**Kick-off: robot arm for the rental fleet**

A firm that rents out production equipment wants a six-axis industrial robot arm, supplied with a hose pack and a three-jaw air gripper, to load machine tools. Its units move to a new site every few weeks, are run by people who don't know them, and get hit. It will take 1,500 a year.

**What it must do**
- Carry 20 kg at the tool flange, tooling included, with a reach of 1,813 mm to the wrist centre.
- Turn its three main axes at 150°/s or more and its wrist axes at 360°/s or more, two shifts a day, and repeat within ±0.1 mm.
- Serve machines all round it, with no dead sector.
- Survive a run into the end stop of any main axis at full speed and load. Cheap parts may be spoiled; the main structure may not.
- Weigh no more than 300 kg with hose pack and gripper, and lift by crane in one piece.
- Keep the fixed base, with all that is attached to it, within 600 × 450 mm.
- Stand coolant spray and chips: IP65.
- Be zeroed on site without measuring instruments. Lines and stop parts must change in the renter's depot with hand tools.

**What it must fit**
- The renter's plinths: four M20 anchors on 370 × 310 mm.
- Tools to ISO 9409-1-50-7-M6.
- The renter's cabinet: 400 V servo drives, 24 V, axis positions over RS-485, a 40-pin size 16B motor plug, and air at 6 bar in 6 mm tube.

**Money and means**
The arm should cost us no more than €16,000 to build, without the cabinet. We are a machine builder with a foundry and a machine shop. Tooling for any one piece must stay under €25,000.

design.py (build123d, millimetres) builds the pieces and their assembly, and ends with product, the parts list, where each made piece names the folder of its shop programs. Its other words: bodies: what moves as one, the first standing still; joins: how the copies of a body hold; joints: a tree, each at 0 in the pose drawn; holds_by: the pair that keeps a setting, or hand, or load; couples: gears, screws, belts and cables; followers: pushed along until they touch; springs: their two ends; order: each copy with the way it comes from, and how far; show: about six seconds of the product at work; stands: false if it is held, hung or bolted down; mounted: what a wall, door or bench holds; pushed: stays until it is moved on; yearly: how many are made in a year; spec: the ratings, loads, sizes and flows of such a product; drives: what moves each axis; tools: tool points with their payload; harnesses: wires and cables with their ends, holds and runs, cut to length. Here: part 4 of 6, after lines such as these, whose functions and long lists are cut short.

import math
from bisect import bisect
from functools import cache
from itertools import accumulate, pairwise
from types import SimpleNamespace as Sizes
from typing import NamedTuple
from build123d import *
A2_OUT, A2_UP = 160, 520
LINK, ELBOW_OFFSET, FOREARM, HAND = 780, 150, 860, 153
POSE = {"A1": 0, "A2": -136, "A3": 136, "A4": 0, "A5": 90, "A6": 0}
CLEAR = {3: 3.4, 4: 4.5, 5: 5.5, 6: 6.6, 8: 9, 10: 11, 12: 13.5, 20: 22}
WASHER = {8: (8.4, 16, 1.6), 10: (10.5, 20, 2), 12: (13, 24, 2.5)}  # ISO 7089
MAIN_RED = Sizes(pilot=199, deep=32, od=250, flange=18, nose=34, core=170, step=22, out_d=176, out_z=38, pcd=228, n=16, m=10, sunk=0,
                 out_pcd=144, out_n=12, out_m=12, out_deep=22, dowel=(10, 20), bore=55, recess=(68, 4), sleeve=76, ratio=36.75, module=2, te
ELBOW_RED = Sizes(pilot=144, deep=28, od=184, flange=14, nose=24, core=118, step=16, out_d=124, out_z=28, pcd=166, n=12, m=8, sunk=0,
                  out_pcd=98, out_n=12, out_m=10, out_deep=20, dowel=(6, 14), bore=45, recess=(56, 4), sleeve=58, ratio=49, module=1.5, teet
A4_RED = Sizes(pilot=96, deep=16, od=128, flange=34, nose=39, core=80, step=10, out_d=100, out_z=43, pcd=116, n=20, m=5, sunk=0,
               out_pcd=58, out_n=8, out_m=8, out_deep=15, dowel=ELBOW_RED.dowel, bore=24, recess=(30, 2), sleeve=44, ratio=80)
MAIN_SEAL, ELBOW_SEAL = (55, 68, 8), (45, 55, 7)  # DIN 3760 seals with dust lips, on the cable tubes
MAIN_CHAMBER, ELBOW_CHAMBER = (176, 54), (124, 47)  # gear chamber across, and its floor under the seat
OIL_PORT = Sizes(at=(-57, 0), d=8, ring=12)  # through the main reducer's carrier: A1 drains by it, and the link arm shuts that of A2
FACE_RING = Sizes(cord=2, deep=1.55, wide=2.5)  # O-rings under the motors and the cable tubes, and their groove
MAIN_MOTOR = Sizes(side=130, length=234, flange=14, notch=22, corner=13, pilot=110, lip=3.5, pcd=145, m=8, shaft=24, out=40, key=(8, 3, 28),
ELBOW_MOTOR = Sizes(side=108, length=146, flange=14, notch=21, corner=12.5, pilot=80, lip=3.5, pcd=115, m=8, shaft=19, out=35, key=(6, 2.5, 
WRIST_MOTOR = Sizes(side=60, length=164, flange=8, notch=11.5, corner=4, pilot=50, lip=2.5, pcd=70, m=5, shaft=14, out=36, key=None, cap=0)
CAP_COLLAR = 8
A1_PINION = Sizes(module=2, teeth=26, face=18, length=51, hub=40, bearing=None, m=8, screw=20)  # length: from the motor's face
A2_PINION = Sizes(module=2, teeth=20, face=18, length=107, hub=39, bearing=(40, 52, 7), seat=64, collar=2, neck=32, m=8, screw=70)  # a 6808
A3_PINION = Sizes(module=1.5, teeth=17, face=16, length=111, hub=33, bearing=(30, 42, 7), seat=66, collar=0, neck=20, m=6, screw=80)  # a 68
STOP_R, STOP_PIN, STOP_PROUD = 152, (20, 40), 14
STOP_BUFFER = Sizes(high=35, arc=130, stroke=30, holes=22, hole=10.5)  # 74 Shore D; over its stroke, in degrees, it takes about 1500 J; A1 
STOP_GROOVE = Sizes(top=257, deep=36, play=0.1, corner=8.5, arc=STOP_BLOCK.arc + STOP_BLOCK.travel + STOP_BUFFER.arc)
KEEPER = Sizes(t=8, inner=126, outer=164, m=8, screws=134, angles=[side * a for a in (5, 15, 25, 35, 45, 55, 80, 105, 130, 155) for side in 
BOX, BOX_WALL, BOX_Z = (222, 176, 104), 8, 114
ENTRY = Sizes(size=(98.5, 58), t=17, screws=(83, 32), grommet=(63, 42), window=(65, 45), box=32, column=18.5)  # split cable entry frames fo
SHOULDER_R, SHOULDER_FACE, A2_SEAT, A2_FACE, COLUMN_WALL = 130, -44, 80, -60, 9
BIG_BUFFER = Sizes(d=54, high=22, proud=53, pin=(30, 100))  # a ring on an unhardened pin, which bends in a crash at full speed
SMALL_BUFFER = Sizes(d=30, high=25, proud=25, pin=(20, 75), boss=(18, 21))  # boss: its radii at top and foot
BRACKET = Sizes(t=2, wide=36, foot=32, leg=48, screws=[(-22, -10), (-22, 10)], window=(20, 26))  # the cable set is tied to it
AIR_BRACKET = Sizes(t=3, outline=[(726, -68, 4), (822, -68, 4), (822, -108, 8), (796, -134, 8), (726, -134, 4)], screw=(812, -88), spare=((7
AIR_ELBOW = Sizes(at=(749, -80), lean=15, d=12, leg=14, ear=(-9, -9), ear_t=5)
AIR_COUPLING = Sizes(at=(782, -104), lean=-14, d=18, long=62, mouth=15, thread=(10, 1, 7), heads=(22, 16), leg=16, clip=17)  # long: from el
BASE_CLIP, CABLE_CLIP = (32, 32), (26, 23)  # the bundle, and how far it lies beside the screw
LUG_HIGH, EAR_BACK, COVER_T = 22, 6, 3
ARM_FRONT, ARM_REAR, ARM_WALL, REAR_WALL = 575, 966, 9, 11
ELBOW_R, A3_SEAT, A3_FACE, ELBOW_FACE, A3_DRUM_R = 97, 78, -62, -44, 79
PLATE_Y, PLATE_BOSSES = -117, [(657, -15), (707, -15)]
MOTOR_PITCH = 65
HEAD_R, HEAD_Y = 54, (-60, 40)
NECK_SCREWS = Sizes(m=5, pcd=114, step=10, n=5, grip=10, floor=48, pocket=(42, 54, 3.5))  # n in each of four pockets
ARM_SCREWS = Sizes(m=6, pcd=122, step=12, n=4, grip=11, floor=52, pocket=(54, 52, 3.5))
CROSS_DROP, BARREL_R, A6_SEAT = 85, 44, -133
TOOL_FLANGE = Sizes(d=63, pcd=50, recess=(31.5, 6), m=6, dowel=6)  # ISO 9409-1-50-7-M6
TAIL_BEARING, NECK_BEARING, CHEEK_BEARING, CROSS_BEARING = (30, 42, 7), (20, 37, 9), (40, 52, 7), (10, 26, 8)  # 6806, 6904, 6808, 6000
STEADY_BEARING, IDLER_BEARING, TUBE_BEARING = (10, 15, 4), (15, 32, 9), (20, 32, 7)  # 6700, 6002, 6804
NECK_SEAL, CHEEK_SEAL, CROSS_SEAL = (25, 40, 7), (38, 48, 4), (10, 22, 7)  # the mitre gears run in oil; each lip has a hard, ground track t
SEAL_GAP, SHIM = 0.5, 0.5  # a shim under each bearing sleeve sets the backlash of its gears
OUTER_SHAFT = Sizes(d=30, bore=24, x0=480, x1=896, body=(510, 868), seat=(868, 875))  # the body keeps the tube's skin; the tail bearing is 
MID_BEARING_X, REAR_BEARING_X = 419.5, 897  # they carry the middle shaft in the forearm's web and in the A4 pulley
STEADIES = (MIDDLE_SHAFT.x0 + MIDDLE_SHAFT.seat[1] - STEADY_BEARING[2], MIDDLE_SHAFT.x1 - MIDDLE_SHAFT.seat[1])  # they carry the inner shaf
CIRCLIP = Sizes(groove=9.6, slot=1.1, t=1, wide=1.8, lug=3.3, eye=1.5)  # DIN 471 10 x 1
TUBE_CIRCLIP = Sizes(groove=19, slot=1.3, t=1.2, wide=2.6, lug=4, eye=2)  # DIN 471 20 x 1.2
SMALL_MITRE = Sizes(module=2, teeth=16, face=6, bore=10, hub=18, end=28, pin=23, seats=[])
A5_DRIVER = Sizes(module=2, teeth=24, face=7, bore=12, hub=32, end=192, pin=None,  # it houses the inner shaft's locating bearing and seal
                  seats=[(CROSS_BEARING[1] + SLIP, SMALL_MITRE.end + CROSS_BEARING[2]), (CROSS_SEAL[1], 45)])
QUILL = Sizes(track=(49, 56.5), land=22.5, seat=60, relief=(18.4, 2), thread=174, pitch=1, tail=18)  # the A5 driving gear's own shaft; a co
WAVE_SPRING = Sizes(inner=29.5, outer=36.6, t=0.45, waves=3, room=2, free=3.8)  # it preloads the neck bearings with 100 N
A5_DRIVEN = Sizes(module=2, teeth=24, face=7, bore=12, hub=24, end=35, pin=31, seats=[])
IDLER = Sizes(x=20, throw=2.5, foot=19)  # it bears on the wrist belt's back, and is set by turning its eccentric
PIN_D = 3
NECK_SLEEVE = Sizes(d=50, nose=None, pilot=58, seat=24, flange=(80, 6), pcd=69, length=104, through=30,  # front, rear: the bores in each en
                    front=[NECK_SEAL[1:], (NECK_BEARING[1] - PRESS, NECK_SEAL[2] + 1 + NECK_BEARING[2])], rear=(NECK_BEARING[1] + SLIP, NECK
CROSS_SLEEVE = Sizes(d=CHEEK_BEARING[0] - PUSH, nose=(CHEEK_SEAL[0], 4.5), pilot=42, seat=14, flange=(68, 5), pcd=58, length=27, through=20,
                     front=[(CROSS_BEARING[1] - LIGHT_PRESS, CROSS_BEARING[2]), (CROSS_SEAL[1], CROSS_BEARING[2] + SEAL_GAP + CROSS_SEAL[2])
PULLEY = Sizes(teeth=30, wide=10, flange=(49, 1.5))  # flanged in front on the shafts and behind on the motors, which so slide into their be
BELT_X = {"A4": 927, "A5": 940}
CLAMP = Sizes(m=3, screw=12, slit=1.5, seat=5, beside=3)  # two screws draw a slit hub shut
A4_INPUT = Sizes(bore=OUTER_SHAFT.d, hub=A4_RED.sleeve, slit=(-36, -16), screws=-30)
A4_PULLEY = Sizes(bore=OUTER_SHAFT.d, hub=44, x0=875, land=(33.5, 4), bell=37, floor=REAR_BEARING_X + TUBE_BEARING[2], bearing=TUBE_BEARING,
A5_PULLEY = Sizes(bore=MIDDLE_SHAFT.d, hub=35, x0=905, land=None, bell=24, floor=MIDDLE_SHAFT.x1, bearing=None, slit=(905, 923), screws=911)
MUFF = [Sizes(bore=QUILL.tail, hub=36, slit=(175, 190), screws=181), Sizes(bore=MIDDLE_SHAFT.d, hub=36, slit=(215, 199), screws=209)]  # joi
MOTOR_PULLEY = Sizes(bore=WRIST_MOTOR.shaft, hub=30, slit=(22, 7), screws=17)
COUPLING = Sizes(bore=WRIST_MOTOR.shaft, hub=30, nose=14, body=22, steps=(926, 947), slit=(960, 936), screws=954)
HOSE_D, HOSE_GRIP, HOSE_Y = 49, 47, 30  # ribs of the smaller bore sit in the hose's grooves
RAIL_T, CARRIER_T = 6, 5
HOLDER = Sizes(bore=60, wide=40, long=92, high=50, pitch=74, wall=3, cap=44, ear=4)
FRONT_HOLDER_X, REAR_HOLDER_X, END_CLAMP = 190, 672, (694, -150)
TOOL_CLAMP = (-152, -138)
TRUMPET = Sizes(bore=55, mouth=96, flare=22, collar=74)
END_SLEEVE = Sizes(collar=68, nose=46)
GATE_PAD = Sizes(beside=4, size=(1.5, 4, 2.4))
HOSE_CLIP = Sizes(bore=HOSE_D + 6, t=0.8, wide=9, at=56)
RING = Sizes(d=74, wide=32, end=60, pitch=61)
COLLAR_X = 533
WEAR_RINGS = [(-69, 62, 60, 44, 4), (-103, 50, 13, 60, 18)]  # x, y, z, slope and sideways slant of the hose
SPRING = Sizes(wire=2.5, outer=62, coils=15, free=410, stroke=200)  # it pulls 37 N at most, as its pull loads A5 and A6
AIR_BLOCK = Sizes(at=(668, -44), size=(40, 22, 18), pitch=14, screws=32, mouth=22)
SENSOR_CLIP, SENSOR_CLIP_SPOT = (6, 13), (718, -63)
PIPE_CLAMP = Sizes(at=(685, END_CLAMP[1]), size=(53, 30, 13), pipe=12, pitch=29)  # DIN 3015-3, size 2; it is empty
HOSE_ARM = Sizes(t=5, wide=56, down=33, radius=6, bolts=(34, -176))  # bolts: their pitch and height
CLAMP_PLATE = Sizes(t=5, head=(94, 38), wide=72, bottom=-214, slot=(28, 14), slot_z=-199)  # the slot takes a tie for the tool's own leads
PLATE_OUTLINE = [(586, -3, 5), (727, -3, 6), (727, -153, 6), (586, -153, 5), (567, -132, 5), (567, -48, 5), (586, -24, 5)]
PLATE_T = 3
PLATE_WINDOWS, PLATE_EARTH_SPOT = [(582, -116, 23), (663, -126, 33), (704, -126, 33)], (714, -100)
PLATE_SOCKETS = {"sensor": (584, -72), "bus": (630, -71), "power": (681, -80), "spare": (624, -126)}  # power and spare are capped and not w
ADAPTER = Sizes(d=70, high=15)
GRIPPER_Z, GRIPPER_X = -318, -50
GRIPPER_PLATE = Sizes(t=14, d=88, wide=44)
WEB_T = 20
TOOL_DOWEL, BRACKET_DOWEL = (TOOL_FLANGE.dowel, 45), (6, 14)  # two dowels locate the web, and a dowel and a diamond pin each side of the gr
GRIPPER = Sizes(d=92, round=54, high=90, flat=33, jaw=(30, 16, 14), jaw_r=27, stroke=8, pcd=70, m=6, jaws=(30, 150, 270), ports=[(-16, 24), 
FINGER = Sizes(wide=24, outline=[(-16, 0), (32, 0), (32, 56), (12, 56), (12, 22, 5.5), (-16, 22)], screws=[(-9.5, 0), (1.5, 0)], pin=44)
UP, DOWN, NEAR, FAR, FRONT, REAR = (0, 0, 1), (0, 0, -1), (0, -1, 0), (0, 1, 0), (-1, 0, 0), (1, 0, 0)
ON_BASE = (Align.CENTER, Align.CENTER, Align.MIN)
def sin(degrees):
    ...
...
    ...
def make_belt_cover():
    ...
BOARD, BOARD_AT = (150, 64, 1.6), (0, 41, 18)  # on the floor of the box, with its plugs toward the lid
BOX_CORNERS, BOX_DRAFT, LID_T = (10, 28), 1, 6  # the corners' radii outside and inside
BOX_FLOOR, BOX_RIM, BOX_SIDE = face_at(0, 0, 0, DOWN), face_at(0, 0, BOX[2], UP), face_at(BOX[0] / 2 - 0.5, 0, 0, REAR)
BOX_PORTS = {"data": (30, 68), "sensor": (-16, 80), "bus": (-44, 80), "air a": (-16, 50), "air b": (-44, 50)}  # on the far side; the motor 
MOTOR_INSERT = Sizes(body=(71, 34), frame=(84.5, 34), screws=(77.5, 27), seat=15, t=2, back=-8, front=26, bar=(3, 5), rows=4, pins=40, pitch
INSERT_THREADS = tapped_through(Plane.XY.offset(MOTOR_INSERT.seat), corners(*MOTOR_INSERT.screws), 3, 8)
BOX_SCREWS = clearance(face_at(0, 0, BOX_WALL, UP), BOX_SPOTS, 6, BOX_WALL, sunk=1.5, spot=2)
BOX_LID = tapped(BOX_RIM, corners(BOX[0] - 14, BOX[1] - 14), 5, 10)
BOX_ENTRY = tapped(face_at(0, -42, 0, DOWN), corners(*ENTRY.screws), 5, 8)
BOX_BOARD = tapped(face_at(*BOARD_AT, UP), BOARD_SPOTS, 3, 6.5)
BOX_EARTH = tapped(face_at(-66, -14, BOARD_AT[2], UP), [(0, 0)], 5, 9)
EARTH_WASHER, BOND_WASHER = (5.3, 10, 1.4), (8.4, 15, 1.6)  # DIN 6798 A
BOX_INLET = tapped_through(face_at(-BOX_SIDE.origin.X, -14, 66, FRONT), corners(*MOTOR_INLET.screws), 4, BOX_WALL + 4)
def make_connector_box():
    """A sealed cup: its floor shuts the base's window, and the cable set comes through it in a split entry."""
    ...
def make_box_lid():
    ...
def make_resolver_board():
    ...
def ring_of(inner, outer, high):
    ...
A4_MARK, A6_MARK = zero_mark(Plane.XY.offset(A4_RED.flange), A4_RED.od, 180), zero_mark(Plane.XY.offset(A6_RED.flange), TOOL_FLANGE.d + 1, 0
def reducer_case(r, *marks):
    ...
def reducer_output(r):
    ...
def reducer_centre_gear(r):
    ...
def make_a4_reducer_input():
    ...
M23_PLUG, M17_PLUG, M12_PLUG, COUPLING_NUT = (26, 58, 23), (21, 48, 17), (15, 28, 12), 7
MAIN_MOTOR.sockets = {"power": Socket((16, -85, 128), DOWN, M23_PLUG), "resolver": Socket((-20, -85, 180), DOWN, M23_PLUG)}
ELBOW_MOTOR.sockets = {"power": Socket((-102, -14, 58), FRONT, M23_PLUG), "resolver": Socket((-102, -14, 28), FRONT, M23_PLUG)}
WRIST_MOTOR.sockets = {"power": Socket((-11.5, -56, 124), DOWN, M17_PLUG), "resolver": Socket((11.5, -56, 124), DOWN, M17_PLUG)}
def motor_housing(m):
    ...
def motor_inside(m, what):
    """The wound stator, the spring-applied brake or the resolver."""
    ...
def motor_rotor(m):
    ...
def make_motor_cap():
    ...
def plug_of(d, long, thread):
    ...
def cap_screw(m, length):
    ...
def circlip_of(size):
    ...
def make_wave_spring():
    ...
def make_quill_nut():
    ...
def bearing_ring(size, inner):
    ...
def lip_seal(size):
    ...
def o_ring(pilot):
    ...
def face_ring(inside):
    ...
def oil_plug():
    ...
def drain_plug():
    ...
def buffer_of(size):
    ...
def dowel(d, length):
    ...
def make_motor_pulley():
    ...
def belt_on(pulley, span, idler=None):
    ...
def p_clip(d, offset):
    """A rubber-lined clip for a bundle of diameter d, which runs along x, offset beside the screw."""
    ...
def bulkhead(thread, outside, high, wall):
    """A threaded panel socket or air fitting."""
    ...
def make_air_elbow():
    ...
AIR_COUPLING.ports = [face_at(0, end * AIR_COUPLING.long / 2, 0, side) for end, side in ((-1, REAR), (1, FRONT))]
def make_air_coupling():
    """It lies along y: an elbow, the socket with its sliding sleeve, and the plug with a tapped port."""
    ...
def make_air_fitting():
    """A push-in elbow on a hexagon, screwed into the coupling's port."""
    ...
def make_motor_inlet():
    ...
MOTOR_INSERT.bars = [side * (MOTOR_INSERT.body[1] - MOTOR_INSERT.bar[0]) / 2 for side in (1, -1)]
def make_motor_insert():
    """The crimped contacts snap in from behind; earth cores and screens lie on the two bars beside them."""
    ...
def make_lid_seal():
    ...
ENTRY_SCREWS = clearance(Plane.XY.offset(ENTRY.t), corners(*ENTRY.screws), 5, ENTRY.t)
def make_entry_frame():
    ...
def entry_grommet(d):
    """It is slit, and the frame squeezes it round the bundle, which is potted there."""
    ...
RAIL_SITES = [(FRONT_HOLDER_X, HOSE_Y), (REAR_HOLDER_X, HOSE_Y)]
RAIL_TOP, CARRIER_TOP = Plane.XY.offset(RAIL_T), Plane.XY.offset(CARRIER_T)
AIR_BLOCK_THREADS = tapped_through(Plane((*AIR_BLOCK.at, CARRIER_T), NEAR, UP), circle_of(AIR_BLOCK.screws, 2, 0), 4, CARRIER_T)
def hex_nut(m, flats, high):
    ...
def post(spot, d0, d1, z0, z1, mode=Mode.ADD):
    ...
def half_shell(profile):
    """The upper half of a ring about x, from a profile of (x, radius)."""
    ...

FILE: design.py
def trumpet_profiles():
    """Inside and outside, from the collar to the mouth."""
    x, r, out = HOLDER.wide / 2, TRUMPET.bore / 2, HOLDER.bore / 2
    end = x + TRUMPET.flare
    return ([(-x - 3, r), (x + 5, r, 20), (end, TRUMPET.mouth / 2 - 1.5)],
            [(-x - 2.2, TRUMPET.collar / 2), (-x - 0.5, TRUMPET.collar / 2), (-x, out), (x + 3.7, out, 6), (end - 2.2, TRUMPET.mouth / 2)])


def end_sleeve_profiles():
    """A channel that the holder closes round; its cheeks sit in the hose's grooves."""
    x, r, out, collar = HOLDER.wide / 2, HOSE_GRIP / 2, HOLDER.bore / 2, END_SLEEVE.collar / 2
    sides = [(-x - 3, r), (-x, r), (-x + 0.5, out - 3)], [(-x - 2.2, collar), (-x - 0.4, collar), (-x, out)]
    return [side + [(-u, v) for u, v in side[::-1]] for side in sides]


def gate_pad(x, r):
    """A small flat on the collar's end face, beside the bore, from which the gate is cut."""
    with Locations((x, r + GATE_PAD.beside, 0)):
        Box(*GATE_PAD.size, align=(Align.MIN, Align.CENTER, Align.MIN))


@cache
def make_trumpet_half():
    inside, outside = trumpet_profiles()
    with BuildPart() as half:
        half_shell(inside + outside[::-1])
        gate_pad(*inside[0])
    return half.part


@cache
def make_end_sleeve_half():
    inside, outside = end_sleeve_profiles()
    with BuildPart() as half:
        half_shell(inside + outside[::-1])
        gate_pad(*inside[0])
    return half.part


def tool_sleeve_profiles():
    """A trumpet on one side of the clamp and an end sleeve on the other."""
    x, r, out = HOLDER.wide / 2, HOSE_D / 2, HOLDER.bore / 2
    end = x + END_SLEEVE.nose
    noses = ([(x + 2, out - 3), (x + 3, out + 1), (end - 22, out + 1), (end - 18, HOSE_GRIP / 2), (end - 16.4, HOSE_GRIP / 2), (end - 16, r), (end, r)],
             [(x, out), (x + 0.4, out + 4), (end - 20, out + 4), (end - 16, r + 3), (end - 0.3, r + 3)])
    return [[(-p[0], *p[1:]) for p in mouth[:-3:-1]] + nose for mouth, nose in zip(trumpet_profiles(), noses)]


@cache
def make_tool_sleeve_half():
    inside, outside = tool_sleeve_profiles()
    with BuildPart() as half:
        half_shell(inside + outside[::-1])
    return half.part


def make_hose_clip():
    c = HOSE_CLIP
    with BuildPart() as clip:  # DIN 3017
        sleeve(c.bore, c.bore + 2 * c.t, 0, c.wide)
        worm = face_at(0, c.bore / 2 + c.wide / 2 - 0.2, c.wide / 2, REAR)
        sleeve(0, c.wide - 1, -9, 9, worm)
        extrude(outline(circle_of(7 / cos(30), 6), worm.offset(9)), 5)
    return clip.part


RING_SPOTS = [(0, side * RING.pitch / 2) for side in (1, -1)]


def barrel(inset):
    x = RING.wide / 2 - inset
    with BuildSketch() as sketch:
        with BuildLine():
            ThreePointArc((-x + 0.5, RING.end / 2 - 0.4 * inset), (0, RING.d / 2 - inset), (x - 0.5, RING.end / 2 - 0.4 * inset))
            Polyline((x - 0.5, RING.end / 2 - 0.4 * inset), (x + 1, 0), (-x - 1, 0), (-x + 0.5, RING.end / 2 - 0.4 * inset))
        make_face()
    revolve(sketch.sketch, Axis.X, 180)


@cache
def ring_half_room():
    with BuildPart() as room:
        barrel(2.5)
        post(RING_SPOTS[0], 10, 11, 0, 26, Mode.SUBTRACT)
        post(RING_SPOTS[1], 8.5, 9, 0, 26, Mode.SUBTRACT)
        post(RING_SPOTS[1], 2.4, 2.2, 0, 11)
        sleeve(0, HOSE_GRIP, -RING.wide / 2 - 2, RING.wide / 2 + 2, Plane.YZ)
    return room.part


@cache
def make_ring_half():
    """Two of these close on the hose, as a wear ring or as the spring's collar."""
    with BuildPart() as half:
        barrel(0)
        add(ring_half_room(), mode=Mode.SUBTRACT)
        post(RING_SPOTS[0], 6, 7, 3, 30, Mode.SUBTRACT)
        post(RING_SPOTS[0], 3.2, 3.3, 0, 3, Mode.SUBTRACT)
        post(RING_SPOTS[1], 5, 5.6, 11, 30, Mode.SUBTRACT)
    return half.part


SPRING.start = FRONT_HOLDER_X + HOLDER.wide / 2 + 3
SPRING.fitted = COLLAR_X - RING.wide / 2 + 0.4 - SPRING.start


def make_return_spring():
    return ring_of(SPRING.outer - 2 * SPRING.wire, SPRING.outer, SPRING.fitted)


PLATE_TOP = Plane.XY.offset(PLATE_T)
SMALL_SOCKETS = {"bus": ((32, 32), (44, 50), (36, 42), 3, 24, 14), "spare": ((26, 26), (42, 38), (34, 30), 3, 22, 14)}
PLATE_SCREWS = clearance(PLATE_TOP, PLATE_BOSSES, 8, PLATE_T)
PLATE_EARTH = tapped_through(PLATE_TOP, [PLATE_EARTH_SPOT], 5, PLATE_T)
PLATE_THREADS = tapped_through(PLATE_TOP, [(PLATE_SOCKETS[n][0] + u, PLATE_SOCKETS[n][1] + v) for n, size in SMALL_SOCKETS.items() for u, v in corners(*size[2])], 3, PLATE_T)


def make_connector_plate():
    with BuildPart() as plate:
        extrude(outline(PLATE_OUTLINE), PLATE_T)
        for x, z, d in (*PLATE_WINDOWS, (*PLATE_SOCKETS["sensor"], 16.5), (*PLATE_SOCKETS["power"], 25.5)):
            bore(face_at(x, z, PLATE_T, UP), d, PLATE_T)
        for x, z, d in PLATE_WINDOWS[1:]:
            clearance(face_at(x, z, PLATE_T, UP), corners(32, 32), 4, PLATE_T).cut()
        for name, size in SMALL_SOCKETS.items():
            extrude(oblong(face_at(*PLATE_SOCKETS[name], 0, UP), size[0][0] + 1, size[0][1] + 1, 5), PLATE_T, mode=Mode.SUBTRACT)
        for holes in (PLATE_SCREWS, PLATE_THREADS, PLATE_EARTH):
            holes.cut()
    return plate.part


def make_air_block():
    with BuildPart() as block:
        extrude(oblong(Plane.XY, *AIR_BLOCK.size[:2], 3), AIR_BLOCK.size[2])
        for x in (-AIR_BLOCK.pitch / 2, AIR_BLOCK.pitch / 2):
            sleeve(0, 12, -AIR_BLOCK.mouth, AIR_BLOCK.mouth, face_at(x, 0, AIR_BLOCK.size[2] / 2, FAR))
            sleeve(0, 4, -AIR_BLOCK.mouth, AIR_BLOCK.mouth, face_at(x, 0, AIR_BLOCK.size[2] / 2, FAR), Mode.SUBTRACT)
        clearance(Plane.XY.offset(AIR_BLOCK.size[2]), AIR_BLOCK_THREADS.spots, 4, AIR_BLOCK.size[2]).cut()
    return block.part


# ================================================================ tooling, in the wrist's frame
TOOL_SPOTS = circle_of(TOOL_FLANGE.pcd, 4)
ADAPTER_TOP = -HAND - HOSE_ARM.t
WEB_TOP = ADAPTER_TOP - ADAPTER.high
ADAPTER_PROFILE = [*pilot_profile(TOOL_FLANGE.recess[0], 4 - HAND, ADAPTER_TOP), (ADAPTER.d / 2, ADAPTER_TOP), (ADAPTER.d / 2, WEB_TOP)]
CLAMP_PLATE_FACE = face_at(TOOL_CLAMP[0] + HOLDER.high, 0, TOOL_CLAMP[1], REAR)
HOSE_ARM_X = CLAMP_PLATE_FACE.origin.X + CLAMP_PLATE.t
HOSE_ARM_BOLTS = clearance(face_at(HOSE_ARM_X + HOSE_ARM.t, 0, HOSE_ARM.bolts[1], REAR), circle_of(HOSE_ARM.bolts[0], 2, 0), 6, HOSE_ARM.t)
CLAMP_PLATE_THREADS = [tapped_through(face_at(0, z - TOOL_CLAMP[1], CLAMP_PLATE.t, UP), circle_of(pitch, 2, 0), m, CLAMP_PLATE.t)
                       for pitch, z, m in ((HOLDER.pitch, TOOL_CLAMP[1], 5), (*HOSE_ARM.bolts, 6))]
ADAPTER_SCREWS = clearance(face_at(0, 0, WEB_TOP, DOWN), TOOL_SPOTS, 6, ADAPTER.high, sunk=6.5)
WEB_SPOTS = [(-23, 0), (8, 0)]
ADAPTER_WEB = clearance(face_at(0, 0, ADAPTER_TOP, UP), WEB_SPOTS, 6, ADAPTER.high, sunk=7)
ADAPTER_DOWEL = Holes(face_at(0, 0, ADAPTER_TOP, UP), FLANGE_DOWEL.spots, TOOL_FLANGE.dowel, ADAPTER.high, reamed=True)
WEB_OUTLINE = [(GRIPPER_X, WEB_TOP), (34, WEB_TOP), (34, WEB_TOP - 16), (8, WEB_TOP - 22, 10), (-26, WEB_TOP - 68, 10), (-26, WEB_TOP - 90), (GRIPPER_X, WEB_TOP - 90)]
PLATE_WEB_SPOTS = [(0, WEB_TOP - 12), (0, WEB_TOP - 80)]
WEB_THREADS = [tapped(face_at(0, 0, WEB_TOP, UP), WEB_SPOTS, 6, 12), tapped(face_at(GRIPPER_X, 0, 0, FRONT), [(u, -v) for u, v in PLATE_WEB_SPOTS], 6, 12.5)]
WEB_POCKET = Sizes(at=(-38, WEB_TOP - 46), size=(14, 46), deep=6)
GRIPPER_BACK = face_at(GRIPPER_X - GRIPPER_PLATE.t, 0, GRIPPER_Z, FRONT)
GRIPPER_SPOTS = circle_of(GRIPPER.pcd, 3, 30)
GRIPPER_PLATE_HOLES = [clearance(GRIPPER_BACK, [(u, GRIPPER_Z - v) for u, v in PLATE_WEB_SPOTS] + [(u, -v) for u, v in GRIPPER_SPOTS], 6, GRIPPER_PLATE.t, sunk=6.5),
                       Holes(GRIPPER_BACK, [(u, -v) for u, v in GRIPPER.ports], 11, GRIPPER_PLATE.t), tapped_through(GRIPPER_BACK, [(-12, 4)], 8, GRIPPER_PLATE.t)]


def dowelled(face, spots):
    """The holes to both sides of a joint: the dowels go home under the face, and have room to spare over it."""
    home = Holes(face, spots, BRACKET_DOWEL[0], BRACKET_DOWEL[1] / 2, blind=True, reamed=True)
    return home, home._replace(face=Plane(face.origin, face.x_dir, -face.z_dir), spots=[(u, -v) for u, v in spots], depth=home.depth + 1.5)


GRIPPER_DOWEL_SPOTS = [polar(GRIPPER.pcd / 2, angle) for angle in (210, 330)]
WEB_TOP_DOWEL, ADAPTER_WEB_DOWEL = dowelled(face_at(0, 0, WEB_TOP, UP), [(-11, 0)])
WEB_TOOL_DOWEL = WEB_TOP_DOWEL._replace(spots=FLANGE_DOWEL.spots, depth=TOOL_DOWEL[1] - FLANGE_T - HOSE_ARM.t - ADAPTER.high + 1.5)
WEB_FRONT_DOWELS, PLATE_WEB_DOWELS = dowelled(face_at(GRIPPER_X, 0, WEB_TOP, FRONT), [(0, 21), (0, 71)])
PLATE_GRIPPER_DOWELS = dowelled(face_at(GRIPPER_X, 0, GRIPPER_Z, REAR), GRIPPER_DOWEL_SPOTS)[0]
WEB_DOWELS, PLATE_DOWELS = [WEB_TOP_DOWEL, WEB_TOOL_DOWEL, WEB_FRONT_DOWELS], [PLATE_WEB_DOWELS, PLATE_GRIPPER_DOWELS]


def make_hose_arm():
    with BuildPart() as arm:
        r, t, x, tip = HOSE_ARM.radius, HOSE_ARM.t, HOSE_ARM_X, -HAND - HOSE_ARM.down
        extrude(outline([(40, -HAND), (x, -HAND, r + t), (x, tip), (x + t, tip), (x + t, ADAPTER_TOP, r), (40, ADAPTER_TOP)], Plane.XZ), ADAPTER.d, both=True)
        extrude(hose_arm_plan(x - 1, tip), HOSE_ARM.down, mode=Mode.INTERSECT)
        HOSE_ARM_BOLTS.cut()
    return arm.part


def make_clamp_plate():
    """It carries the hose's holder on its head, and reaches down beside it to the hose arm's leg."""
    p = CLAMP_PLATE
    (wide, high), bottom = p.head, p.bottom - TOOL_CLAMP[1]
    side = [(wide / 2, high / 2, 4), (wide / 2, -high / 2 - 4, 6), (p.wide / 2, -high, 6), (p.wide / 2, bottom, 6)]
    with BuildPart() as plate:
        extrude(outline(side + [(-u, v, r) for u, v, r in side[::-1]]), p.t)
        extrude(oblong(face_at(0, p.slot_z - TOOL_CLAMP[1], 0, UP), *p.slot, 3), p.t, mode=Mode.SUBTRACT)
        for holes in CLAMP_PLATE_THREADS:
            holes.cut()
    return plate.part


def hose_arm_plan(end, z=0):
    half, r = HOSE_ARM.wide / 2, ADAPTER.d / 2
    with BuildSketch(Plane.XY.offset(z)) as plan:
        add(outline([(0, half), (end, half), (end, -half), (0, -half)]))
        Circle(r)
        with Locations(*TOOL_SPOTS, *FLANGE_DOWEL.spots):
            Circle(CLEAR[6] / 2, mode=Mode.SUBTRACT)
        Circle(TOOL_FLANGE.recess[0] / 2 + 0.25, mode=Mode.SUBTRACT)
    return plan.sketch


def make_tool_adapter():
    with BuildPart() as adapter:
        top = ADAPTER_PROFILE[0][1]
        turned([(0, top), *ADAPTER_PROFILE, (0, WEB_TOP)])
        bore(face_at(*WEB_SPOTS[1], top, UP), ADAPTER_WEB.sunk[0], top - ADAPTER_TOP)
        for holes in (ADAPTER_SCREWS, ADAPTER_WEB, ADAPTER_DOWEL, ADAPTER_WEB_DOWEL):
            holes.cut()
    return adapter.part


def make_gripper_web():
    with BuildPart() as web:
        extrude(outline(WEB_OUTLINE, Plane.XZ), WEB_T / 2, both=True)
        for way in (NEAR, FAR):
            extrude(oblong(face_at(WEB_POCKET.at[0], way[1] * WEB_T / 2, WEB_POCKET.at[1], way), *WEB_POCKET.size, 5), -WEB_POCKET.deep, mode=Mode.SUBTRACT)
        for holes in WEB_THREADS + WEB_DOWELS:
            holes.cut()
    return web.part


def gripper_plate_outline(face):
    half, top = GRIPPER_PLATE.wide / 2, GRIPPER_Z - WEB_TOP
    with BuildSketch(face) as sketch:
        Circle(GRIPPER_PLATE.d / 2)
        add(outline([(-half, 0), (half, 0), (half, top, 4), (-half, top, 4)]))
        fillet(sketch.vertices().filter_by(lambda v: abs(abs(v.X) - half) < 0.01 and v.Y > top / 2), 12)
    return sketch.sketch


def make_gripper_plate():
    with BuildPart() as plate:
        extrude(gripper_plate_outline(GRIPPER_BACK), -GRIPPER_PLATE.t)
        for holes in GRIPPER_PLATE_HOLES + PLATE_DOWELS:
            holes.cut()
    return plate.part


FINGER_SCREWS = clearance(face_at(0, 0, FINGER.outline[-1][1], UP), FINGER.screws, 5, FINGER.outline[-1][1], sunk=10)
FINGER_PIN = tapped(face_at(FINGER.outline[1][0], 0, FINGER.pin, REAR), [(0, 0)], 6, 8)


@cache
def make_finger():
    with BuildPart() as finger:
        extrude(outline(FINGER.outline, Plane.XZ), FINGER.wide / 2, both=True)
        FINGER_SCREWS.cut()
        FINGER_PIN.cut()
    return finger.part


# ---- bought: the gripper, its pads and the locking lever
GRIPPER_THREADS = tapped_through(face_at(0, 0, 0, DOWN), [(u, -v) for u, v in GRIPPER_SPOTS], GRIPPER.m, 16)
JAW_THREADS = tapped_through(Plane.XY, FINGER.screws, 5, 11)


def jaw_section(x, z, play):
    long, wide, high = GRIPPER.jaw
    half = [(wide / 2 + play, z), (wide / 2 + play, z - 8 + play), (wide / 2 + 4 + play, z - 8 + play), (wide / 2 + 4 + play, z - high - play)]
    return outline(half + [(-u, v) for u, v in half[::-1]], Plane.YZ.offset(x))


def make_gripper_body():
    g = GRIPPER
    with BuildPart() as body:
        turned([(0, 0), (g.d / 2, 0), (g.d / 2, g.round), (g.d / 2 + 3, g.round), (g.d / 2 + 3, g.high), (0, g.high)])
        with PolarLocations(g.flat + 15, 3, g.jaws[0] + 60), Locations((0, 0, g.round)):
            Box(30, g.d, g.high, align=ON_BASE, mode=Mode.SUBTRACT)
        for angle in g.jaws:
            extrude(Rot(0, 0, angle) * jaw_section(g.jaw_r - g.jaw[0] / 2 - 3, g.high + 1, 0.03), g.jaw[0] + g.stroke, mode=Mode.SUBTRACT)
            extrude(Rot(0, 0, angle) * oblong(face_at(g.d / 2 - 2, 0, g.round - 18, REAR), 22, 15, 2), 8)  # sensor holder
            extrude(Rot(0, 0, angle) * oblong(face_at(g.d / 2 - 3, 0, 12, REAR), 3, 30, 1), 4, mode=Mode.SUBTRACT)  # groove for the sensor's lead
            for y in (-5, 5):
                sleeve(0, 4.5, 0, 1, Plane(Rot(0, 0, angle) * face_at(g.d / 2 + 6, y, g.round - 18, REAR).location))
        for spot in g.ports:
            post(spot, 10, 10, -GRIPPER_PLATE.t - 8, 0)
        GRIPPER_THREADS.cut()
        dowelled(Plane.XY, GRIPPER_DOWEL_SPOTS)[1].cut()
    return body.part


@cache
def make_gripper_jaw():
    with BuildPart() as jaw:
        extrude(jaw_section(-GRIPPER.jaw[0] / 2, 0, 0), GRIPPER.jaw[0])
        JAW_THREADS.cut()
    return jaw.part


@cache
def make_grip_pad():
    with BuildPart() as pad_:
        turned([(0, -8), (3, -8), (3, 0), (8, 0), (8, 5), (6, 7), (0, 7)])
        extrude(outline(circle_of(5 / cos(30), 6), Plane.XY.offset(7)), -4, mode=Mode.SUBTRACT)
    return pad_.part


def make_locking_lever():
    with BuildPart() as lever:  # it locks nothing here, as three screws hold the gripper
        turned([(0, -12), (4, -12), (4, 0), (9, 0), (9, 22, 3), (0, 22)])
        stem = Plane((0, 0, 14), z_dir=(-0.5, 0.65, 0.55))
        sleeve(0, 7, 0, 32, stem)
        with Locations(stem.offset(38).origin):
            Sphere(11)
    return lever.part


# ================================================================ where everything sits
def aimed(origin, axis, toward):
    return Plane(origin, toward, axis).location


def point(place, *local):
    return (place * Pos(*local)).position


def way(place, local=UP):
    return point(place, local) - place.position


def each(name, last, first=1):
    return [f"{name}-{k}" for k in range(first, last + 1)]


def half_tooth(gear):
    return Rot(0, 0, 180 / gear.teeth)


def on(place, seats):
    return [place * seat for seat in seats]


def meshed(seat, motor, pinion, frame=Location()):
    """The places of a centre gear and of its pinion, tooth in gap."""
    across = motor.origin - seat.origin
    across -= seat.z_dir * across.dot(seat.z_dir)
    return frame * aimed(seat.origin, seat.z_dir, across), frame * aimed(motor.origin, motor.z_dir, -across) * half_tooth(pinion)


LINK_AT = aimed((-A2_OUT, 0, A2_UP), FAR, (-cos(POSE["A2"]), 0, -sin(POSE["A2"])))
ARM_AT = Pos((LINK_AT * Pos(LINK, 0, 0)).position + Vector(-FOREARM, 0, ELBOW_OFFSET))  # the wrist centre; the forearm lies level
A1_AT, A2_AT, A3_AT = A1_SEAT_FACE.location, A2_SEAT_FACE.location, ARM_AT * A3_SEAT_FACE.location
A4_AT, A5_AT, A6_AT = (ARM_AT * face.location for face in (A4_SEAT_FACE, A5_SEAT_FACE, A6_SEAT_FACE))

A2_OUTPUT_AT, A3_OUTPUT_AT = LINK_AT * Pos(0, 0, A2_SEAT), LINK_AT * Pos(LINK, 0, A3_SEAT)
A1_GEAR_AT, A1_ROTOR_AT = meshed(A1_SEAT_FACE, A1_MOTOR_FACE, A1_PINION)
A2_GEAR_AT, A2_ROTOR_AT = meshed(A2_SEAT_FACE, A2_MOTOR_FACE, A2_PINION)
A3_GEAR_AT, A3_ROTOR_AT = meshed(A3_SEAT_FACE, A3_MOTOR_FACE, A3_PINION, ARM_AT)
MAIN_MOTORS = [A1_MOTOR_FACE.location, A2_MOTOR_FACE.location * Rot(0, 0, 90)]
A3_MOTOR_AT = ARM_AT * A3_MOTOR_FACE.location
WRIST_MOTORS = [ARM_AT * face_at(ARM_REAR, y, 0, REAR).location for y in WRIST_MOTOR_Y.values()]
MOTORS = [*((place, MAIN_MOTOR) for place in MAIN_MOTORS), (A3_MOTOR_AT, ELBOW_MOTOR), *((place, WRIST_MOTOR) for place in WRIST_MOTORS)]
PLUGS = [place * face_at(*socket.mouth, socket.way).location for place, motor in MOTORS for socket in motor.sockets.values()]
SHAFTS_AT = ARM_AT * Plane.YZ.location
A5_GEAR_AT = ARM_AT * aimed((0, 0, 0), NEAR, REAR) * half_tooth(A5_DRIVEN)
CROSS_SHAFTS = [ARM_AT * aimed((0, 0, -drop), FAR, REAR) * half_tooth(SMALL_MITRE) for drop in (0, CROSS_DROP)]
A6_GEAR_AT = ARM_AT * aimed((0, 0, -CROSS_DROP), DOWN, FAR)
MITRES = [SHAFTS_AT, *CROSS_SHAFTS, A6_GEAR_AT]
A5_APEX, A6_APEX = -HEAD_Y[0], -A6_SEAT - CROSS_DROP
CROSS_SLEEVES = [ARM_AT * GEAR_FLOOR.location * Pos(0, drop, SHIM) for drop in (0, CROSS_DROP)]
NECK_SLEEVE_AT = ARM_AT * NECK_SLEEVE_HOLES.face.offset(SHIM).location
IDLER_AT = ARM_AT * GEAR_FLOOR.location * Pos(IDLER.x, CROSS_DROP / 2)
MOTOR_PULLEYS = [ARM_AT * aimed((BELT_X[axis], WRIST_MOTOR_Y[axis], 0), REAR, across) for axis, across in (("A4", FAR), ("A5", NEAR))]
A4_INPUT_AT = A4_AT * Rot(0, 0, 180)
CLAMP_HUBS = [(A4_INPUT_AT, A4_INPUT), (SHAFTS_AT, A4_PULLEY), (SHAFTS_AT, A5_PULLEY), *((place, MOTOR_PULLEY) for place in MOTOR_PULLEYS), *((SHAFTS_AT, hub) for hub in (COUPLING, *MUFF))]
TUBES = [(A1_AT, MAIN_RED, MAIN_CHAMBER, MAIN_SEAL), (A2_AT, MAIN_RED, MAIN_CHAMBER, MAIN_SEAL), (A3_AT, ELBOW_RED, ELBOW_CHAMBER, ELBOW_SEAL)]
DRAIN_PLUGS = [*BASE_DRAIN.places(), *COLUMN_OIL[0].places(-5), *(holes.face.location for holes in COLUMN_OIL[1:]),
               *(ARM_AT * holes.face.location for holes in (ARM_OIL, ARM_FILLER, WRIST_HOUSING_OIL, *NECK_OIL))]
FLANGE_AT = ARM_AT * face_at(0, 0, -HAND, DOWN).location
COVER_AT = ARM_AT * FORK_CARRIER.face.location
BOX_AT = BASE_REAR.location
BOARD_PLACE = BOX_AT * BOX_BOARD.face.location
PORTS = {"motor": BOX_AT * BOX_INLET.face.location, **{name: BOX_AT * BOX_SIDE.location * Pos(*spot) for name, spot in BOX_PORTS.items()}}
BASE_CLIP_AT = BASE_CLAMP.face.location * Rot(0, 0, 180)
CABLE_CLIPS = [COLUMN_CLIP.face.location * Rot(0, 0, 135), LINK_AT * LINK_CLAMP.face.location]
ENTRIES = [BOX_AT * BOX_ENTRY.face.location, COLUMN_ENTRY.face.location]
CARRIER_AT = ARM_AT * ARM_RAIL.face.location
RAIL_AT = CARRIER_AT * CARRIER_TOP.location
AIR_BLOCK_AT = CARRIER_AT * AIR_BLOCK_THREADS.face.location
SENSOR_CLIP_AT, PIPE_CLAMP_AT = CARRIER_AT * Pos(*SENSOR_CLIP_SPOT, CARRIER_T), CARRIER_AT * Pos(*PIPE_CLAMP.at)
AIR_BRACKET_AT = ARM_AT * ARM_AIR.face.location
AIR_ELBOW_AT, AIR_COUPLING_AT = AIR_BRACKET_AT * AIR_ELBOW_SEAT, AIR_BRACKET_AT * AIR_COUPLING_SEAT * Pos(0, 0, AIR_COUPLING.d / 2 + 2)
COUPLING_CLIP_AT = AIR_BRACKET_AT * AIR_COUPLING_SEAT * Pos(AIR_COUPLING.clip, 0) * Rot(0, 0, -90)
PLATE_AT = ARM_AT * ARM_PLATE.face.location
EARTHS = [BOX_AT * BOX_EARTH.face.location * Rot(0, 0, -90), LINK_AT * LINK_EARTH.face.location, BASE_EARTH.face.location, ARM_AT * ARM_EARTH.face.location * Rot(0, 0, 20),
          PLATE_AT * face_at(*PLATE_EARTH_SPOT, 0, DOWN).location * Rot(0, 0, -90)]
SOCKETS = {name: PLATE_AT * Pos(*spot, PLATE_T) for name, spot in PLATE_SOCKETS.items()}
HOLDERS = [*(RAIL_AT * Pos(*site, RAIL_T) for site in RAIL_SITES), CARRIER_AT * Pos(*END_CLAMP, CARRIER_T), ARM_AT * aimed(CLAMP_PLATE_FACE.origin, FRONT, DOWN)]
EYES = [holder * Pos(0, 0, HOLDER.high) for holder in HOLDERS]
TRUMPETS = [EYES[0] * Rot(0, 0, 180), EYES[1]]
SPRING_AT = RAIL_AT * face_at(SPRING.start, HOSE_Y, RAIL_T + HOLDER.high, REAR).location
RINGS = [RAIL_AT * Pos(COLLAR_X, HOSE_Y, RAIL_T + HOLDER.high), *(ARM_AT * Pos(x, y, z) * Rot(0, -slope, 0) * Rot(0, 0, slant) for x, y, z, slope, slant in WEAR_RINGS)]
GRIPPER_AT = ARM_AT * face_at(GRIPPER_X, 0, GRIPPER_Z, REAR).location
JAWS = [GRIPPER_AT * Rot(0, 0, angle) * Pos(GRIPPER.jaw_r, 0, GRIPPER.high + 1) for angle in GRIPPER.jaws]


def both_halves(places):
    return [place * Rot(turn, 0, 0) for place in places for turn in (180, 0)]


def sleeve_ends(place, size):
    return [place * Pos(0, 0, z) for z in (-size.length, size.flange[1] - size.rear[1])]


def pinned(place, z, length):
    return place * face_at(0, -length / 2, z, FAR).location


def sleeve_seal_at(place, size, seat):
    """The lip looks toward the gears."""
    return place * face_at(0, 0, size.front[seat][1] - size.length, DOWN).location


def tube_ends(place, *tube):
    profile = cable_tube_profile(*tube)
    return [place * face_at(0, 0, profile[k][1], side).location for k, side in ((0, UP), (-1, DOWN))]


def home(holes):
    """The floor of a pin's hole."""
    return holes.places(-holes.depth)[0]


def seal_at(place, chamber, seal):
    return place * Pos(0, 0, -chamber[1] - seal[2])


def tube_ring_at(place, reducer):
    return place * Pos(0, 0, reducer.out_z - reducer.recess[1] + FACE_RING.deep / 2)


def tube_ring_d(reducer):
    return reducer.recess[0] - 2 * FACE_RING.wide


NECK_BEARINGS, TUBE_BEARINGS = ([SHAFTS_AT * Pos(0, 0, x) for x in seats] for seats in ((QUILL.seat, QUILL.rear), (MID_BEARING_X, REAR_BEARING_X)))
CROSS_BEARINGS = [end for place in CROSS_SLEEVES for end in sleeve_ends(place, CROSS_SLEEVE)]
TAIL_BEARING_AT, LOCATING_BEARING_AT = SHAFTS_AT * Pos(0, 0, OUTER_SHAFT.seat[0]), SHAFTS_AT * Pos(0, 0, SMALL_MITRE.end)
A2_BEARING_AT, A3_BEARING_AT = (place * Pos(0, 0, -pinion.seat - pinion.bearing[2]) for place, pinion in ((A2_ROTOR_AT, A2_PINION), (A3_ROTOR_AT, A3_PINION)))
CHEEK_BEARING_AT = ARM_AT * HEAD_FAR.offset(-CHEEK_BEARING[2]).location
SHAFT_SEALS = [*(sleeve_seal_at(place, CROSS_SLEEVE, 1) for place in CROSS_SLEEVES), SHAFTS_AT * face_at(0, 0, A5_DRIVER.seats[1][1], DOWN).location]

if __name__ == "__main__":
    main_case, main_output, main_gear = reducer_case(MAIN_RED), reducer_output(MAIN_RED), reducer_centre_gear(MAIN_RED)
    main_housing, wrist_housing = motor_housing(MAIN_MOTOR), motor_housing(WRIST_MOTOR)
    assembly = Compound(children=[
        Location() * make_base(),  # Base-1
        STOP_FLOOR.location * Pos(STOP_R, 0, 0) * make_stop_block(),  # Stop block-1
        *[STOP_FLOOR.location * Rot(0, 0, side * (STOP_GROOVE.arc - STOP_BUFFER.arc / 2)) * Pos(STOP_R, 0, 0) * make_stop_buffer() for side in (1, -1)],  # Stop buffer
        STOP_PAD.location * make_stop_keeper(),  # Stop keeper-1
        *[place * cap_screw(KEEPER.m, 25) for place in BASE_KEEPER.places(KEEPER.t)],  # Keeper screw
        BASE_COVER.face.location * make_sole_cover(),  # Sole cover-1
        *[place * cap_screw(4, 10) for place in BASE_COVER.places(COVER_T)],  # Sole cover screw
        BASE_BOND.face.location * ring_of(*BOND_WASHER),  # Bond lock washer-1
        BASE_BOND.places(BOND_WASHER[2])[0] * cap_screw(8, 16),  # Bond screw-1
        BOX_AT * make_connector_box(),  # Connector box-1
        *[place * cap_screw(6, 20) for place in on(BOX_AT, BOX_SCREWS.seats())],  # Box screw
        BOX_AT * make_lid_seal(),  # Lid seal-1
        BOX_AT * BOX_RIM.location * make_box_lid(),  # Box lid-1
        *[place * cap_screw(5, 16) for place in on(BOX_AT, BOX_LID.places(LID_T))],  # Lid screw
        BOARD_PLACE * make_resolver_board(),  # Resolver board-1
        *[place * cap_screw(3, 8) for place in on(BOX_AT, BOX_BOARD.places(BOARD[2]))],  # Board screw
        *[place * ring_of(*EARTH_WASHER) for place in EARTHS],  # Earth lock washer
        *[place * cap_screw(5, 10) for place in (*(earth * Pos(0, 0, EARTH_WASHER[2]) for earth in EARTHS[:-1]), *on(PLATE_AT, PLATE_EARTH.places()))],  # Earth screw
        EARTHS[-1] * Pos(0, 0, EARTH_WASHER[2]) * hex_nut(5, 8, 4.7),  # Earth nut-1
        PORTS["motor"] * make_motor_inlet(),  # Motor inlet-1
        PORTS["motor"] * make_motor_insert(),  # Motor insert-1
        *[place * cap_screw(3, 8) for place in on(PORTS["motor"], INSERT_THREADS.places(MOTOR_INSERT.t))],  # Insert screw
        *[place * cap_screw(4, 10) for place in on(BOX_AT, BOX_INLET.places(4))],  # Inlet screw
        PORTS["data"] * bulkhead(20, 27, 20, BOX_WALL),  # Data inlet-1
        PORTS["sensor"] * bulkhead(16, 20, 14, BOX_WALL),  # Sensor inlet-1
        PORTS["bus"] * bulkhead(16, 20, 14, BOX_WALL),  # Bus inlet-1
        *[PORTS[name] * bulkhead(12, 16, 12, BOX_WALL) for name in ("air a", "air b")],  # Air inlet
        BASE_CLIP_AT * p_clip(*BASE_CLIP),  # Base clip-1
        Location() * make_column(),  # Column-1
        home(COLUMN_PIN) * dowel(*STOP_PIN),  # Stop pin-1
        *[place * dowel(*BIG_BUFFER.pin) for place in COLUMN_BUFFERS.places(-COLUMN_BUFFERS.depth)],  # A2 stop pin
        *[place * buffer_of(BIG_BUFFER) for place in COLUMN_BUFFERS.places(BIG_BUFFER.proud - BIG_BUFFER.high)],  # A2 buffer
        *[place * main_case for place in (A1_AT, A2_AT)],  # Main reducer case
        *[place * main_output for place in (A1_AT, A2_OUTPUT_AT)],  # Main reducer carrier
        *[place * main_gear for place in (A1_GEAR_AT, A2_GEAR_AT)],  # Main reducer gear
        *[place * Pos(0, 0, -8) * o_ring(MAIN_RED.pilot) for place in (A1_AT, A2_AT)],  # Main O ring
        *[place * make_main_cable_tube() for place in (A1_AT, A2_AT)],  # Main cable tube
        *[tube_ring_at(place, MAIN_RED) * face_ring(tube_ring_d(MAIN_RED)) for place in (A1_AT, A2_AT)],  # Main tube O ring
        *[place * make_main_tube_bush() for tube in TUBES[:2] for place in tube_ends(*tube)],  # Main tube bush
        *[place * Pos(*OIL_PORT.at, MAIN_RED.out_z - FACE_RING.deep / 2) * face_ring(OIL_PORT.ring) for place in (A1_AT, A2_OUTPUT_AT)],  # Port O ring
        *[place * dowel(*MAIN_RED.dowel) for place in (home(BASE_DOWEL), LINK_AT * home(LINK_DOWELS[0]))],  # Main dowel
        *[seal_at(place, MAIN_CHAMBER, MAIN_SEAL) * lip_seal(MAIN_SEAL) for place in (A1_AT, A2_AT)],  # Main lip seal
        *[place * cap_screw(10, 35) for holes in (COLUMN_A1, COLUMN_A2) for place in holes.places(MAIN_RED.flange)],  # Main case screw
        *[place * cap_screw(12, 40) for place in BASE_CARRIER.seats() + on(LINK_AT, LINK_CARRIERS[0].places(WASHER[12][2]))],  # Main carrier screw
        *[place * ring_of(*WASHER[12]) for place in on(LINK_AT, LINK_CARRIERS[0].seats())],  # Main carrier washer
        *[place * main_housing for place in MAIN_MOTORS],  # Main motor
        *[place * motor_inside(MAIN_MOTOR, "stator") for place in MAIN_MOTORS],  # Main motor stator
        *[place * motor_inside(MAIN_MOTOR, "brake") for place in MAIN_MOTORS],  # Main motor brake
        *[place * motor_inside(MAIN_MOTOR, "resolver") for place in MAIN_MOTORS],  # Main motor resolver
        *[place * motor_rotor(MAIN_MOTOR) for place in (A1_ROTOR_AT, A2_ROTOR_AT)],  # Main motor rotor
        *[place * Pos(0, 0, MAIN_MOTOR.length + CAP_COLLAR) * make_motor_cap() for place in MAIN_MOTORS],  # Main motor cap
        *[place * Pos(0, 0, -FACE_RING.deep / 2) * face_ring(MAIN_MOTOR.pilot) for place in MAIN_MOTORS],  # Main pilot O ring
        *[place * cap_screw(8, 25) for holes in (COLUMN_M1, COLUMN_M2) for place in holes.places(MAIN_MOTOR.flange)],  # Main motor screw
        A1_ROTOR_AT * make_a1_pinion(),  # A1 pinion-1
        A1_ROTOR_AT * pinion_screw(A1_PINION, MAIN_MOTOR).seats()[0] * cap_screw(A1_PINION.m, A1_PINION.screw),  # A1 pinion screw-1
        A2_ROTOR_AT * make_a2_pinion(),  # A2 pinion-1
        A2_ROTOR_AT * pinion_screw(A2_PINION, MAIN_MOTOR).seats()[0] * cap_screw(A2_PINION.m, A2_PINION.screw),  # A2 pinion screw-1
        A2_BEARING_AT * bearing_ring(A2_PINION.bearing, False),  # A2 pinion bearing outer-1
        A2_BEARING_AT * bearing_ring(A2_PINION.bearing, True),  # A2 pinion bearing inner-1
        LINK_AT * make_link_arm(),  # Link arm-1
        LINK_AT * LINK_COVERS[0].face.location * make_shoulder_cover(),  # Shoulder cover-1
        LINK_AT * LINK_COVERS[1].face.location * make_elbow_cover(),  # Elbow cover-1
        LINK_AT * LINK_COVERS[2].face.location * make_clamp_cover(),  # Clamp cover-1
        *[place * cap_screw(4, 10) for holes in LINK_COVERS for place in on(LINK_AT, holes.places(COVER_T))],  # Link cover screw
        *[place * p_clip(*CABLE_CLIP) for place in CABLE_CLIPS],  # Cable clip
        *[place * Pos(0, 0, 2) * cap_screw(6, 12) for place in (BASE_CLIP_AT, *CABLE_CLIPS)],  # Clip screw
        *[place * make_entry_frame() for place in ENTRIES],  # Entry frame
        ENTRIES[0] * entry_grommet(ENTRY.box),  # Box grommet-1
        ENTRIES[1] * entry_grommet(ENTRY.column),  # Column grommet-1
        *[seat * cap_screw(5, 25) for place in ENTRIES for seat in on(place, ENTRY_SCREWS.seats())],  # Entry screw
        ARM_AT * ARM_CLAMP.face.location * make_cable_bracket(),  # Cable bracket-1
        *[place * cap_screw(5, 10) for place in on(ARM_AT, ARM_CLAMP.places(BRACKET.t))],  # Cable bracket screw
        AIR_BRACKET_AT * make_air_bracket(),  # Air bracket-1
        *[place * cap_screw(6, 12) for place in (ARM_AT * ARM_AIR.places(AIR_BRACKET.t)[0], COUPLING_CLIP_AT * Pos(0, 0, 2))],  # Air bracket screw
        AIR_ELBOW_AT * make_air_elbow(),  # Air elbow-1
        AIR_ELBOW_AT * Pos(*AIR_ELBOW.ear, AIR_ELBOW.ear_t) * cap_screw(3, 8),  # Air elbow screw-1
        AIR_COUPLING_AT * make_air_coupling(),  # Air coupling-1
        AIR_COUPLING_AT * make_air_fitting(),  # Air fitting-1
        COUPLING_CLIP_AT * p_clip(AIR_COUPLING.d, AIR_COUPLING.clip),  # Coupling clip-1
        ARM_AT * make_arm_housing(),  # Arm housing-1
        ARM_AT * home(ARM_BUFFER) * dowel(*SMALL_BUFFER.pin),  # A3 stop pin-1
        ARM_AT * ARM_BUFFER.places()[0] * buffer_of(SMALL_BUFFER),  # A3 buffer-1
        A3_AT * reducer_case(ELBOW_RED),  # Elbow reducer case-1
        A3_OUTPUT_AT * reducer_output(ELBOW_RED),  # Elbow reducer carrier-1
        A3_GEAR_AT * reducer_centre_gear(ELBOW_RED),  # Elbow reducer gear-1
        A3_AT * Pos(0, 0, -8) * o_ring(ELBOW_RED.pilot),  # Elbow O ring-1
        A3_AT * make_elbow_cable_tube(),  # Elbow cable tube-1
        tube_ring_at(A3_AT, ELBOW_RED) * face_ring(tube_ring_d(ELBOW_RED)),  # Elbow tube O ring-1
        *[place * make_elbow_tube_bush() for place in tube_ends(*TUBES[2])],  # Elbow tube bush
        *[place * dowel(*ELBOW_RED.dowel) for place in (LINK_AT * home(LINK_DOWELS[1]), ARM_AT * home(FOREARM_DOWEL))],  # Small dowel
        seal_at(A3_AT, ELBOW_CHAMBER, ELBOW_SEAL) * lip_seal(ELBOW_SEAL),  # Elbow lip seal-1
        *[place * cap_screw(8, 30) for place in on(ARM_AT, ARM_A3.places(ELBOW_RED.flange))],  # Elbow case screw
        *[place * cap_screw(10, 35) for place in on(LINK_AT, LINK_CARRIERS[1].places(WASHER[10][2]))],  # Elbow carrier screw
        *[place * ring_of(*WASHER[10]) for place in on(LINK_AT, LINK_CARRIERS[1].seats())],  # Elbow carrier washer

        A3_MOTOR_AT * motor_housing(ELBOW_MOTOR),  # Elbow motor-1
        A3_MOTOR_AT * motor_inside(ELBOW_MOTOR, "stator"),  # Elbow motor stator-1
        A3_MOTOR_AT * motor_inside(ELBOW_MOTOR, "brake"),  # Elbow motor brake-1
        A3_MOTOR_AT * motor_inside(ELBOW_MOTOR, "resolver"),  # Elbow motor resolver-1
        A3_ROTOR_AT * motor_rotor(ELBOW_MOTOR),  # Elbow motor rotor-1
        A3_MOTOR_AT * Pos(0, 0, ELBOW_MOTOR.length + CAP_COLLAR) * make_motor_cap(),  # Elbow motor cap-1
        A3_MOTOR_AT * Pos(0, 0, -FACE_RING.deep / 2) * face_ring(ELBOW_MOTOR.pilot),  # Elbow pilot O ring-1
        *[place * cap_screw(8, 30) for place in on(ARM_AT, ARM_M3.places(ELBOW_MOTOR.flange))],  # Elbow motor screw
        A3_ROTOR_AT * make_a3_pinion(),  # A3 pinion-1
        A3_ROTOR_AT * pinion_screw(A3_PINION, ELBOW_MOTOR).seats()[0] * cap_screw(A3_PINION.m, A3_PINION.screw),  # A3 pinion screw-1
        A3_BEARING_AT * bearing_ring(A3_PINION.bearing, False),  # A3 pinion bearing outer-1
        A3_BEARING_AT * bearing_ring(A3_PINION.bearing, True),  # A3 pinion bearing inner-1
        *[place * drain_plug() for place in DRAIN_PLUGS],  # Drain plug
        *[ARM_AT * ARM_FIXTURE[1].places(-depth)[0] * dowel(*FIXTURE_PLUG.size) for depth in FIXTURE_PLUG.depths],  # Fixture plug
        ARM_AT * FORK_OIL.seats()[0] * oil_plug(),  # Oil plug-1
        *[place * wrist_housing for place in WRIST_MOTORS],  # Wrist motor
        *[place * motor_inside(WRIST_MOTOR, "stator") for place in WRIST_MOTORS],  # Wrist motor stator
        *[place * motor_inside(WRIST_MOTOR, "brake") for place in WRIST_MOTORS],  # Wrist motor brake
        *[place * motor_inside(WRIST_MOTOR, "resolver") for place in WRIST_MOTORS],  # Wrist motor resolver
        *[place * motor_rotor(WRIST_MOTOR) for place in WRIST_MOTORS],  # Wrist motor rotor
        *[place * cap_screw(5, 16) for place in on(ARM_AT, ARM_MOTORS.places(WRIST_MOTOR.flange))],  # Wrist motor screw
        *[place * plug_of(*M23_PLUG) for place in PLUGS[:6]],  # M23 plug
        *[place * plug_of(*M17_PLUG) for place in PLUGS[6:]],  # M17 plug
        *[place * make_motor_pulley() for place in MOTOR_PULLEYS],  # Motor pulley
        *[place * belt_on(PULLEY, MOTOR_PITCH) for place in MOTOR_PULLEYS],  # Belt
        SHAFTS_AT * make_a4_pulley(),  # A4 pulley-1
        SHAFTS_AT * make_a5_pulley(),  # A5 pulley-1
        SHAFTS_AT * make_coupling(),  # Coupling-1
        *[seat * cap_screw(CLAMP.m, CLAMP.screw) for place, hub in CLAMP_HUBS for seat in on(place, clamp_holes(hub)[0].seats())],  # Hub screw
        ARM_AT * HATCH_FACE.location * make_belt_cover(),  # Belt cover-1
        *[place * cap_screw(4, 10) for place in on(ARM_AT, ARM_HATCH.places(COVER_T))],  # Belt cover screw
        SHAFTS_AT * make_outer_shaft(),  # Outer shaft-1
        SHAFTS_AT * make_middle_shaft(),  # Middle shaft-1
        SHAFTS_AT * make_inner_shaft(),  # Inner shaft-1
        *[SHAFTS_AT * Pos(0, 0, z) * bearing_ring(STEADY_BEARING, False) for z in STEADIES],  # Steady bearing outer
        *[SHAFTS_AT * Pos(0, 0, z) * bearing_ring(STEADY_BEARING, True) for z in STEADIES],  # Steady bearing inner
        LOCATING_BEARING_AT * bearing_ring(CROSS_BEARING, False),  # Locating bearing outer-1
        LOCATING_BEARING_AT * bearing_ring(CROSS_BEARING, True),  # Locating bearing inner-1
        SHAFTS_AT * Pos(0, 0, CIRCLIP.x) * circlip_of(CIRCLIP),  # Circlip-1
        *[place * lip_seal(CROSS_SEAL) for place in SHAFT_SEALS],  # Shaft lip seal
        sleeve_seal_at(NECK_SLEEVE_AT, NECK_SLEEVE, 0) * lip_seal(NECK_SEAL),  # Neck lip seal-1
        CHEEK_BEARING_AT * face_at(0, 0, -SEAL_GAP, DOWN).location * lip_seal(CHEEK_SEAL),  # Cheek lip seal-1
        TAIL_BEARING_AT * bearing_ring(TAIL_BEARING, False),  # Tail bearing outer-1
        TAIL_BEARING_AT * bearing_ring(TAIL_BEARING, True),  # Tail bearing inner-1
        *[place * bearing_ring(TUBE_BEARING, False) for place in TUBE_BEARINGS],  # Tube bearing outer
        *[place * bearing_ring(TUBE_BEARING, True) for place in TUBE_BEARINGS],  # Tube bearing inner
        *[TUBE_BEARINGS[0] * Pos(0, 0, z) * circlip_of(TUBE_CIRCLIP) for z in (-TUBE_CIRCLIP.t, TUBE_BEARING[2])],  # Tube circlip
        SHAFTS_AT * make_shaft_muff(),  # Shaft muff-1
        ARM_AT * make_wrist_housing(),  # Wrist housing-1
        *[place * cap_screw(6, 25) for place in on(ARM_AT, WRIST_HOUSING_ARM.places(ARM_SCREWS.grip))],  # Wrist housing screw
        A4_AT * reducer_case(A4_RED, A4_MARK),  # A4 reducer case-1
        A4_AT * reducer_output(A4_RED),  # A4 reducer output-1
        A4_INPUT_AT * make_a4_reducer_input(),  # A4 reducer input-1
        *[place * cap_screw(5, 45) for place in on(ARM_AT, WRIST_HOUSING_A4.places(A4_RED.flange))],  # A4 case screw
        ARM_AT * make_forearm(),  # Forearm-1
        *[place * cap_screw(8, 25) for place in on(ARM_AT, FOREARM_CARRIER.places(WASHER[8][2]))],  # Forearm screw
        *[place * ring_of(*WASHER[8]) for place in on(ARM_AT, FOREARM_CARRIER.seats())],  # Forearm washer
        ARM_AT * make_neck(),  # Neck-1
        *[place * cap_screw(5, 20) for place in on(ARM_AT, NECK_FOREARM.places(NECK_SCREWS.grip))],  # Neck screw
        NECK_SLEEVE_AT * make_neck_sleeve(),  # Neck sleeve-1
        NECK_SLEEVE_AT * Pos(0, 0, -SHIM) * make_neck_shim(),  # Neck shim-1
        *[place * cap_screw(4, 16) for place in on(NECK_SLEEVE_AT, sleeve_screws(NECK_SLEEVE).seats())],  # Neck sleeve screw
        *[place * bearing_ring(NECK_BEARING, False) for place in NECK_BEARINGS],  # Neck bearing outer
        *[place * bearing_ring(NECK_BEARING, True) for place in NECK_BEARINGS],  # Neck bearing inner
        SHAFTS_AT * make_a5_driving_gear(),  # A5 driving gear-1
        SHAFTS_AT * Pos(0, 0, QUILL.rear - SPACER_LONG) * make_neck_spacer(),  # Neck spacer-1
        SHAFTS_AT * Pos(0, 0, QUILL.rear - WAVE_SPRING.room) * make_wave_spring(),  # Wave spring-1
        SHAFTS_AT * Pos(0, 0, QUILL.nut) * make_quill_nut(),  # Quill nut-1
        A5_GEAR_AT * make_a5_driven_gear(),  # A5 driven gear-1
        pinned(A5_GEAR_AT, A5_DRIVEN.pin, A5_DRIVEN.hub) * ring_of(1.8, PIN_D, A5_DRIVEN.hub),  # Long spring pin-1
